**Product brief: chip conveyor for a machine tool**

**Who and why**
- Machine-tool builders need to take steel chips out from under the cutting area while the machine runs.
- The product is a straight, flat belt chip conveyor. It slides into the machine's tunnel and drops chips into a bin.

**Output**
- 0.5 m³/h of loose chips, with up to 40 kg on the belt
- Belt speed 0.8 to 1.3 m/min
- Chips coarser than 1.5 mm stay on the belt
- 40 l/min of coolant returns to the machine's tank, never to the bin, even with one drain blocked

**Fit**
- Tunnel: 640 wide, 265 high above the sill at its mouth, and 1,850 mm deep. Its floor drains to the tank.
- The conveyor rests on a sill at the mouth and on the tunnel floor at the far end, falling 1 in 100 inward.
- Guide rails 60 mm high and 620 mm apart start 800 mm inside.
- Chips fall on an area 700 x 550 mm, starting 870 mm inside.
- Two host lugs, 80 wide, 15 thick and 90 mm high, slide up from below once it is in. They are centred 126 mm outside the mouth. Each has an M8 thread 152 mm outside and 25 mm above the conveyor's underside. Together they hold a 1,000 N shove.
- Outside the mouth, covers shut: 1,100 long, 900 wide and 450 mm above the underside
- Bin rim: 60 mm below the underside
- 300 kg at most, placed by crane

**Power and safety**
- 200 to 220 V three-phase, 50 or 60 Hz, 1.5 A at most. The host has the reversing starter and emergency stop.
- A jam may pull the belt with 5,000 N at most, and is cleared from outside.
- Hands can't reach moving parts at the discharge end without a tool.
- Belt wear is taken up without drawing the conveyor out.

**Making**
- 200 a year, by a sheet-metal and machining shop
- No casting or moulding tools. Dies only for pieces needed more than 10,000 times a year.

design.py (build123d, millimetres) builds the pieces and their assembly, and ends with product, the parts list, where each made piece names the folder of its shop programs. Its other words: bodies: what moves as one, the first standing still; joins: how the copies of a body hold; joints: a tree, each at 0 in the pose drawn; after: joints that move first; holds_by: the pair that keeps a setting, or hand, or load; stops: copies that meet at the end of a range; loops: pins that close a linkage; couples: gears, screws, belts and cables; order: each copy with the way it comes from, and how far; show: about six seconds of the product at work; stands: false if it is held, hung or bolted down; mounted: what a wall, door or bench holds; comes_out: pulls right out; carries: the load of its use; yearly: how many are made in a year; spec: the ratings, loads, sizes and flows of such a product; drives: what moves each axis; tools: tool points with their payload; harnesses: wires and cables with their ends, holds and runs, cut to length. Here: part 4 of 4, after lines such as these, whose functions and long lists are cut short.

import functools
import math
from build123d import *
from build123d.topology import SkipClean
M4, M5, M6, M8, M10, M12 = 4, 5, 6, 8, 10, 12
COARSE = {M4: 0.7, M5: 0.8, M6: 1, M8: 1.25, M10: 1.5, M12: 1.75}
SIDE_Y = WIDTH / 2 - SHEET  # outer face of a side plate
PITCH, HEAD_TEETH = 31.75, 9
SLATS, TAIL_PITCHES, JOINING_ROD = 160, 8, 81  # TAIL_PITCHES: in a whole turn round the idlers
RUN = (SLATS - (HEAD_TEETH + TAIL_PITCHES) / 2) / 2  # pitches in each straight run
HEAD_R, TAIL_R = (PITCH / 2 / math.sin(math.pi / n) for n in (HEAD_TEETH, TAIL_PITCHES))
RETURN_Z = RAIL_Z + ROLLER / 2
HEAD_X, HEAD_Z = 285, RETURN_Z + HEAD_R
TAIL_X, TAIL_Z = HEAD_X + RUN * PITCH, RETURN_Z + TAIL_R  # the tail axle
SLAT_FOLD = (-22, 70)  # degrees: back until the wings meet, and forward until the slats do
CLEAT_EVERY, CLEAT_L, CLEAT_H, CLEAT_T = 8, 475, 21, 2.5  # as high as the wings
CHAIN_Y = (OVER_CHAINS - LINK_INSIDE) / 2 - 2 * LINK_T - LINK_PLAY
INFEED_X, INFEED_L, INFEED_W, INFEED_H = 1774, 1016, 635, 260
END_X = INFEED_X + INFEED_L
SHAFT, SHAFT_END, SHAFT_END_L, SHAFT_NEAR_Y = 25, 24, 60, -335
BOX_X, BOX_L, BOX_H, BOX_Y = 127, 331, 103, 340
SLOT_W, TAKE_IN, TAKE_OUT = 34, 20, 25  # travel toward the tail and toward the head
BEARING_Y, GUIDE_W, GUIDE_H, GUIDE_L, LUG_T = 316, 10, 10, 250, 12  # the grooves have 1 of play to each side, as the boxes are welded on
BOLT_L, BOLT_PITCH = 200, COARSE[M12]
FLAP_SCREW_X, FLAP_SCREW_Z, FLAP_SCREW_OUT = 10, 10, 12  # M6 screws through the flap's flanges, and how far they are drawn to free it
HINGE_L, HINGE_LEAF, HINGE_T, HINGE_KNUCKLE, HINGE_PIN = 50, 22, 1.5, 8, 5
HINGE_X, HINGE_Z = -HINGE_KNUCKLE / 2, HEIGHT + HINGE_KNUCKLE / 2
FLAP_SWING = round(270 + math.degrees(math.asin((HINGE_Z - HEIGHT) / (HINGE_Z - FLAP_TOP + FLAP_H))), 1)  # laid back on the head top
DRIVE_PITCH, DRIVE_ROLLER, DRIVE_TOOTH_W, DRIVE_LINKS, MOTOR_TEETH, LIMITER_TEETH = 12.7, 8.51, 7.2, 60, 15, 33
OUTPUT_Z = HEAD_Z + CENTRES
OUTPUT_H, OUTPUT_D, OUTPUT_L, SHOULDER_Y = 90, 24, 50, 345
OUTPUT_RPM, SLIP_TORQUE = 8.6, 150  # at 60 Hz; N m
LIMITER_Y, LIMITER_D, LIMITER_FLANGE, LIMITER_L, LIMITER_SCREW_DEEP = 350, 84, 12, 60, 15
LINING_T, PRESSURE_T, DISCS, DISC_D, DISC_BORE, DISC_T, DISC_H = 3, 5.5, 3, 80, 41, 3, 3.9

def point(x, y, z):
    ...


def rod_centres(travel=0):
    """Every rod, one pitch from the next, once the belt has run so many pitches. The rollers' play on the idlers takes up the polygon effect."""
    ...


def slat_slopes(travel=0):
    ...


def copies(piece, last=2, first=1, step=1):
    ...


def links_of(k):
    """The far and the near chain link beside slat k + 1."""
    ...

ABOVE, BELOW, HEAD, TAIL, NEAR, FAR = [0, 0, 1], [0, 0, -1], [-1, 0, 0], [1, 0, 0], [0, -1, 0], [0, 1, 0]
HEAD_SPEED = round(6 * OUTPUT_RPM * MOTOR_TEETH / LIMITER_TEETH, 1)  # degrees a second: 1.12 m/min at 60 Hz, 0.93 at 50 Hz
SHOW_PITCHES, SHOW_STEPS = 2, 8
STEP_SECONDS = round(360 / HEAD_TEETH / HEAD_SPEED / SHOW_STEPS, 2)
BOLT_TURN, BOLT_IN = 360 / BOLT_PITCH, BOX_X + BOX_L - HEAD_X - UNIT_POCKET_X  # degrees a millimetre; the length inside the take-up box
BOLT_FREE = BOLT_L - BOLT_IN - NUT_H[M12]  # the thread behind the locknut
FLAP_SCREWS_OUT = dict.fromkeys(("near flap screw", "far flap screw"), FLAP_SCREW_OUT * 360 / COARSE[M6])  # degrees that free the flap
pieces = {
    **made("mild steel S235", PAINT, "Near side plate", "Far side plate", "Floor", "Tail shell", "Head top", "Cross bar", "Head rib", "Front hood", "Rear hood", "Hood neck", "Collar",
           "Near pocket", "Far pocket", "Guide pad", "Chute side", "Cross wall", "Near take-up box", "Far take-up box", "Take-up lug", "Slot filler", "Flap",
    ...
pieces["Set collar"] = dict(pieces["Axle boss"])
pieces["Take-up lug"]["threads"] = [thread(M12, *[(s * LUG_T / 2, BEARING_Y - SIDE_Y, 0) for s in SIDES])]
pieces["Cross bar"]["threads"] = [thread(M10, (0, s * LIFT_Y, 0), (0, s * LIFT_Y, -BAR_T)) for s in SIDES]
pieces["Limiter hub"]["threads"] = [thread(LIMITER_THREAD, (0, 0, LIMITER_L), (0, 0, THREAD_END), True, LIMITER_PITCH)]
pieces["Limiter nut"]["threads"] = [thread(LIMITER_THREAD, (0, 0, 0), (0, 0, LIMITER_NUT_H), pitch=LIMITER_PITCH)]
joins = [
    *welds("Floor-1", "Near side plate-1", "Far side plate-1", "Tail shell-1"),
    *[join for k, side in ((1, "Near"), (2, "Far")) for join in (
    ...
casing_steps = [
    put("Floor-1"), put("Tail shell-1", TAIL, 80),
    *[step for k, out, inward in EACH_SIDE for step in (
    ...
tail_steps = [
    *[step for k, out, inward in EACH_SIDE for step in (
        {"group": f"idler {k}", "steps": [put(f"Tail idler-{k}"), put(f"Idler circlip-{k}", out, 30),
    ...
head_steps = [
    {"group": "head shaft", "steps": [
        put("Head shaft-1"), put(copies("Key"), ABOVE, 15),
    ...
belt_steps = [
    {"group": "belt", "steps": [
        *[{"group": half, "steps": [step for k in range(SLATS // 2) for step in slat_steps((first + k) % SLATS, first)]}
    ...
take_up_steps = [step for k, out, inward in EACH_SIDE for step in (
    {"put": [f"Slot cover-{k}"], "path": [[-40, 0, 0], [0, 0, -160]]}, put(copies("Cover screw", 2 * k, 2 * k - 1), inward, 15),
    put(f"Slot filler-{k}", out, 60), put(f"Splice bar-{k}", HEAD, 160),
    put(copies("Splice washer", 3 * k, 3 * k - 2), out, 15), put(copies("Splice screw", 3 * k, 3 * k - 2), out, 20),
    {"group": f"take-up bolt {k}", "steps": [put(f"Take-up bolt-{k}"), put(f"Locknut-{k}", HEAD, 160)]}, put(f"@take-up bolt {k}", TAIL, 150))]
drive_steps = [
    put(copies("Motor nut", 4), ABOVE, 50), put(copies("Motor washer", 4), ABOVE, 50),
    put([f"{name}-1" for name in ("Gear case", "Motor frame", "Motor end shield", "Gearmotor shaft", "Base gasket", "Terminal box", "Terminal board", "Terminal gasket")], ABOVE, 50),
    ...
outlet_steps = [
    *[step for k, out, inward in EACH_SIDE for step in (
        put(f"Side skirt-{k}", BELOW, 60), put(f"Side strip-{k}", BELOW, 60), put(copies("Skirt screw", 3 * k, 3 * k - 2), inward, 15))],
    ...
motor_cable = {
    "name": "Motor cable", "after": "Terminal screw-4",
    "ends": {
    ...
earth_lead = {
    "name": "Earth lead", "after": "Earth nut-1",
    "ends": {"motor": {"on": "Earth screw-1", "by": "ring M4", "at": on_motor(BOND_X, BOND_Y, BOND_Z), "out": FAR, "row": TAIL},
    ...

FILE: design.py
def bolt_joints(bolt, locknut, side):
    """A take-up bolt pushes its bearing toward the head once its locknut is run back."""
    screw = {"type": "screw", "at": point(BOX_X + BOX_L, side * BEARING_Y, HEAD_Z), "axis": TAIL, "pitch": BOLT_PITCH}
    return [{**screw, "name": bolt, "on": "casing", "moves": bolt, "range": [-TAKE_OUT * BOLT_TURN, (BOLT_IN + LUG_T) * BOLT_TURN], "comes_out": True,
             "after": {locknut: TAKE_OUT * BOLT_TURN}},
            {**screw, "name": locknut, "on": bolt, "moves": locknut, "range": [0, BOLT_FREE * BOLT_TURN]}]


def fold(k, travel=0):
    """The angle between the two slats that meet on rod k + 1."""
    slopes = slat_slopes(travel)
    return (slopes[k] - slopes[k - 1] + 180) % 360 - 180


def slat_hinge(k):
    """The belt's hinges count both ways from the first slat, as far as the joining rod."""
    behind, ahead, rod = f"slat {k or SLATS}", f"slat {k + 1}", rod_centres()[k]
    on, moves, axis = (behind, ahead, NEAR) if 0 < k < JOINING_ROD else (ahead, behind, FAR)
    return {"name": f"rod {k + 1}", "type": "hinge", "on": on, "moves": moves, "at": point(rod.X, 0, rod.Y), "axis": axis,
            "range": [round(limit - fold(k), 1) for limit in SLAT_FOLD], "limp": True}


def link_hinges(k):
    """An inner link turns on its trailing rod, as its slat does; its other eye lies on the next rod without a joint."""
    return [{**slat_hinge(k), "name": link.lower(), "on": f"slat {k or SLATS}", "moves": link.lower(), "axis": NEAR} for link in links_of(k)]


def running(travel):
    """The joints once the belt has run so many pitches: the slats fold as they reach the sprockets and idlers, and straighten as they leave."""
    idlers = math.degrees(travel * PITCH / TAIL_R)
    folds = [round(fold(k, travel) - fold(k), 6) for k in range(SLATS)]
    return {"head shaft": travel * 360 / HEAD_TEETH, "near idler": idlers, "far idler": idlers,
            **{f"rod {k + 1}": folds[k] for k in range(SLATS) if k != JOINING_ROD}, **{link.lower(): folds[k] for k in range(0, SLATS, 2) for link in links_of(k)}}


def slat_body(k):
    """As in a roller chain, the outer links go with both their rods."""
    rods = [f"{part}-{rod % SLATS + 1}" for rod in (k, k + 1) for part in ("Hinge rod", "Split pin")]
    cleat = [f"Cleat-{k // CLEAT_EVERY + 1}"] * (k % CLEAT_EVERY == 0)
    return [f"{part}-{k + 1}" for part in ("Slat", "Near wing", "Far wing")] + cleat + (rods + links_of(k)) * (k % 2)


belt_bodies = {**{f"slat {k + 1}": slat_body(k) for k in range(SLATS)}, **{link.lower(): [link] for link in copies("Inner chain link", SLATS)}}

product = {
    "name": "Straight hinged-belt chip conveyor",
    "yearly": 200,
    "pieces": pieces,
    "bodies": {
        "casing": [],
        "take-up": copies("Bearing housing") + copies("Bearing outer ring") + copies("Grease nipple") + copies("Shaft shield"),
        "near bolt": ["Take-up bolt-1"], "far bolt": ["Take-up bolt-2"], "near locknut": ["Locknut-1"], "far locknut": ["Locknut-2"],
        "head shaft": ["Head shaft-1", *copies("Head sprocket"), *copies("Key"), *copies("Hub screw", 3), *copies("Bearing inner ring"), *copies("Bearing screw", 4), "Limiter key-1",
                       "Limiter hub-1", *copies("Friction lining"), "Limiter sprocket-1", "Slip bush-1", "Pressure plate-1", *copies("Disc spring", DISCS), "Limiter nut-1", "Lock screw-1", "Lock screw tip-1"],
        "motor shaft": ["Gearmotor shaft-1", "Motor sprocket-1", "Key-3", "Hub screw-4"],
        "near idler": ["Tail idler-1", "Idler circlip-1", *copies("Tail bearing outer ring")], "far idler": ["Tail idler-2", "Idler circlip-2", *copies("Tail bearing outer ring", 4, 3)],
        "flap": ["Flap-1", *copies("Hinge moving leaf", 3)],
        "near flap screw": ["Flap screw-1"], "far flap screw": ["Flap screw-2"],
        **belt_bodies,
    },
    "joins": joins,
    "joints": [
        {"name": "take-up", "type": "slide", "on": "casing", "moves": "take-up", "at": point(HEAD_X, 0, HEAD_Z), "axis": TAIL, "range": [-TAKE_OUT, TAKE_IN],
         "after": {"near bolt": TAKE_IN * BOLT_TURN, "far bolt": TAKE_IN * BOLT_TURN}, "holds_by": ["Take-up bolt-1", "Bearing housing-1"]},
        *bolt_joints("near bolt", "near locknut", -1), *bolt_joints("far bolt", "far locknut", 1),
        {"name": "head shaft", "type": "hinge", "on": "take-up", "moves": "head shaft", "at": point(HEAD_X, 0, HEAD_Z), "axis": NEAR},
        {"name": "motor shaft", "type": "hinge", "on": "casing", "moves": "motor shaft", "at": point(HEAD_X, SHOULDER_Y, OUTPUT_Z), "axis": NEAR},
        *[{"name": name, "type": "hinge", "on": "casing", "moves": name, "at": point(TAIL_X, s * CHAIN_Y, TAIL_Z), "axis": NEAR} for name, s in (("near idler", -1), ("far idler", 1))],
        {"name": "flap", "type": "hinge", "on": "casing", "moves": "flap", "at": point(HINGE_X, 0, HINGE_Z), "axis": FAR, "range": [0, FLAP_SWING], "after": FLAP_SCREWS_OUT, "holds_by": "hand"},
        *[{"name": name, "type": "screw", "on": "casing", "moves": name, "at": point(FLAP_SCREW_X, s * SIDE_Y, FLAP_SCREW_Z), "axis": way, "pitch": COARSE[M6],
           "range": [0, FLAP_SCREWS_OUT[name]], "comes_out": True} for name, s, way in (("near flap screw", -1, NEAR), ("far flap screw", 1, FAR))],
        {"name": "belt", "type": "slide", "on": "casing", "moves": "slat 1", "at": point(HEAD_X, 0, RETURN_Z), "axis": TAIL, "range": [0, (RUN - 1) * PITCH]},
        *[slat_hinge(k) for k in (*range(JOINING_ROD), *range(SLATS - 1, JOINING_ROD, -1))],
        *[hinge for k in range(0, SLATS, 2) for hinge in link_hinges(k)],
    ],
    "stops": [{"joint": "flap", "at": 0, "between": ["Hinge moving leaf-2", "Head top-1"]}, {"joint": "flap", "at": FLAP_SWING, "between": ["Flap-1", "Head top-1"]},
              {"joint": "take-up", "at": TAKE_IN, "between": ["Head shaft-1", "Near side plate-1"]}, {"joint": "take-up", "at": -TAKE_OUT, "between": ["Head shaft-1", "Slot cover-1"]}],
    "loops": [{"between": [f"slat {JOINING_ROD}", f"slat {JOINING_ROD + 1}"], "at": slat_hinge(JOINING_ROD)["at"], "axis": NEAR}],
    "couples": [
        {"follows": "motor shaft", "drive": "head shaft", "ratio": LIMITER_TEETH / MOTOR_TEETH, "between": ["Motor sprocket-1", "Limiter sprocket-1"], "belt": "Drive chain-1"},
        {"follows": "belt", "drive": "head shaft", "ratio": HEAD_TEETH * PITCH / 360, "between": ["Inner chain link-1", "Head sprocket-2"]},  # both chains, link after link
    ],
    # The gearmotor drives the head shaft through the chain, with up to 415 N m; the ratings are what the limiter lets through.
    "drives": [{"joint": "head shaft", "by": ["Gear case-1", "Gearmotor shaft-1"], "rated": SLIP_TORQUE, "peak": 1.2 * SLIP_TORQUE, "speed": HEAD_SPEED, "brake": False}],
    "tools": [{"on": "Slat-93", "at": point(INFEED_X + INFEED_L / 2, 0, TAIL_Z + TAIL_R), "payload_kg": 50}],
    "harnesses": [motor_cable, earth_lead],
    "order": casing_steps + tail_steps + head_steps + belt_steps + take_up_steps + drive_steps + outlet_steps,
    "show": [{"move": FLAP_SCREWS_OUT, "seconds": 1}, {"move": {"flap": 135}, "seconds": 1.5}, *[{"move": running((k + 1) / SHOW_STEPS), "seconds": STEP_SECONDS, "steady": True} for k in range(SHOW_PITCHES * SHOW_STEPS)], {"move": {"flap": 0}, "seconds": 1}, {"move": dict.fromkeys(FLAP_SCREWS_OUT, 0), "seconds": 1}],
    "carries": [{"on": copies("Slat", 108, 85), "newtons": 500}],
    "stands": False, "mounted": ["Floor-1"],  # its floor rests on the tunnel's sill at the collar, and on the host's floor at the tail, a fall of 1 in 100; its pockets fix it; drawn level
    "spec": {
        "volts": 220, "watts": 200, "size": [END_X + HINGE_KNUCKLE, None, None],  # 2794 without the hinges' knuckles
        "grams": 241000,
        "work": [{"drive": "head shaft", "by": "motor", "out": "belt", "travel": HEAD_TEETH * PITCH, "newtons": 3200, "rated": 1000 * SLIP_TORQUE}],
        "loads": [{"joint": "head shaft", "newton_metres": SLIP_TORQUE}],
        "mates": [["Cross bar-1", "M10"], ["Head shaft-1", f"keyed shaft {SHAFT_END}", point(HEAD_X, LIMITER_Y, HEAD_Z), FAR], ["Head sprocket-1", f"keyed hub {SHAFT}"], ["Limiter hub-1", f"keyed hub {SHAFT_END}"],
                  ["Gearmotor shaft-1", f"keyed shaft {OUTPUT_D}"], ["Motor sprocket-1", f"keyed hub {OUTPUT_D}"], ["Limiter sprocket-1", "sprocket 08B"]],
    },
}
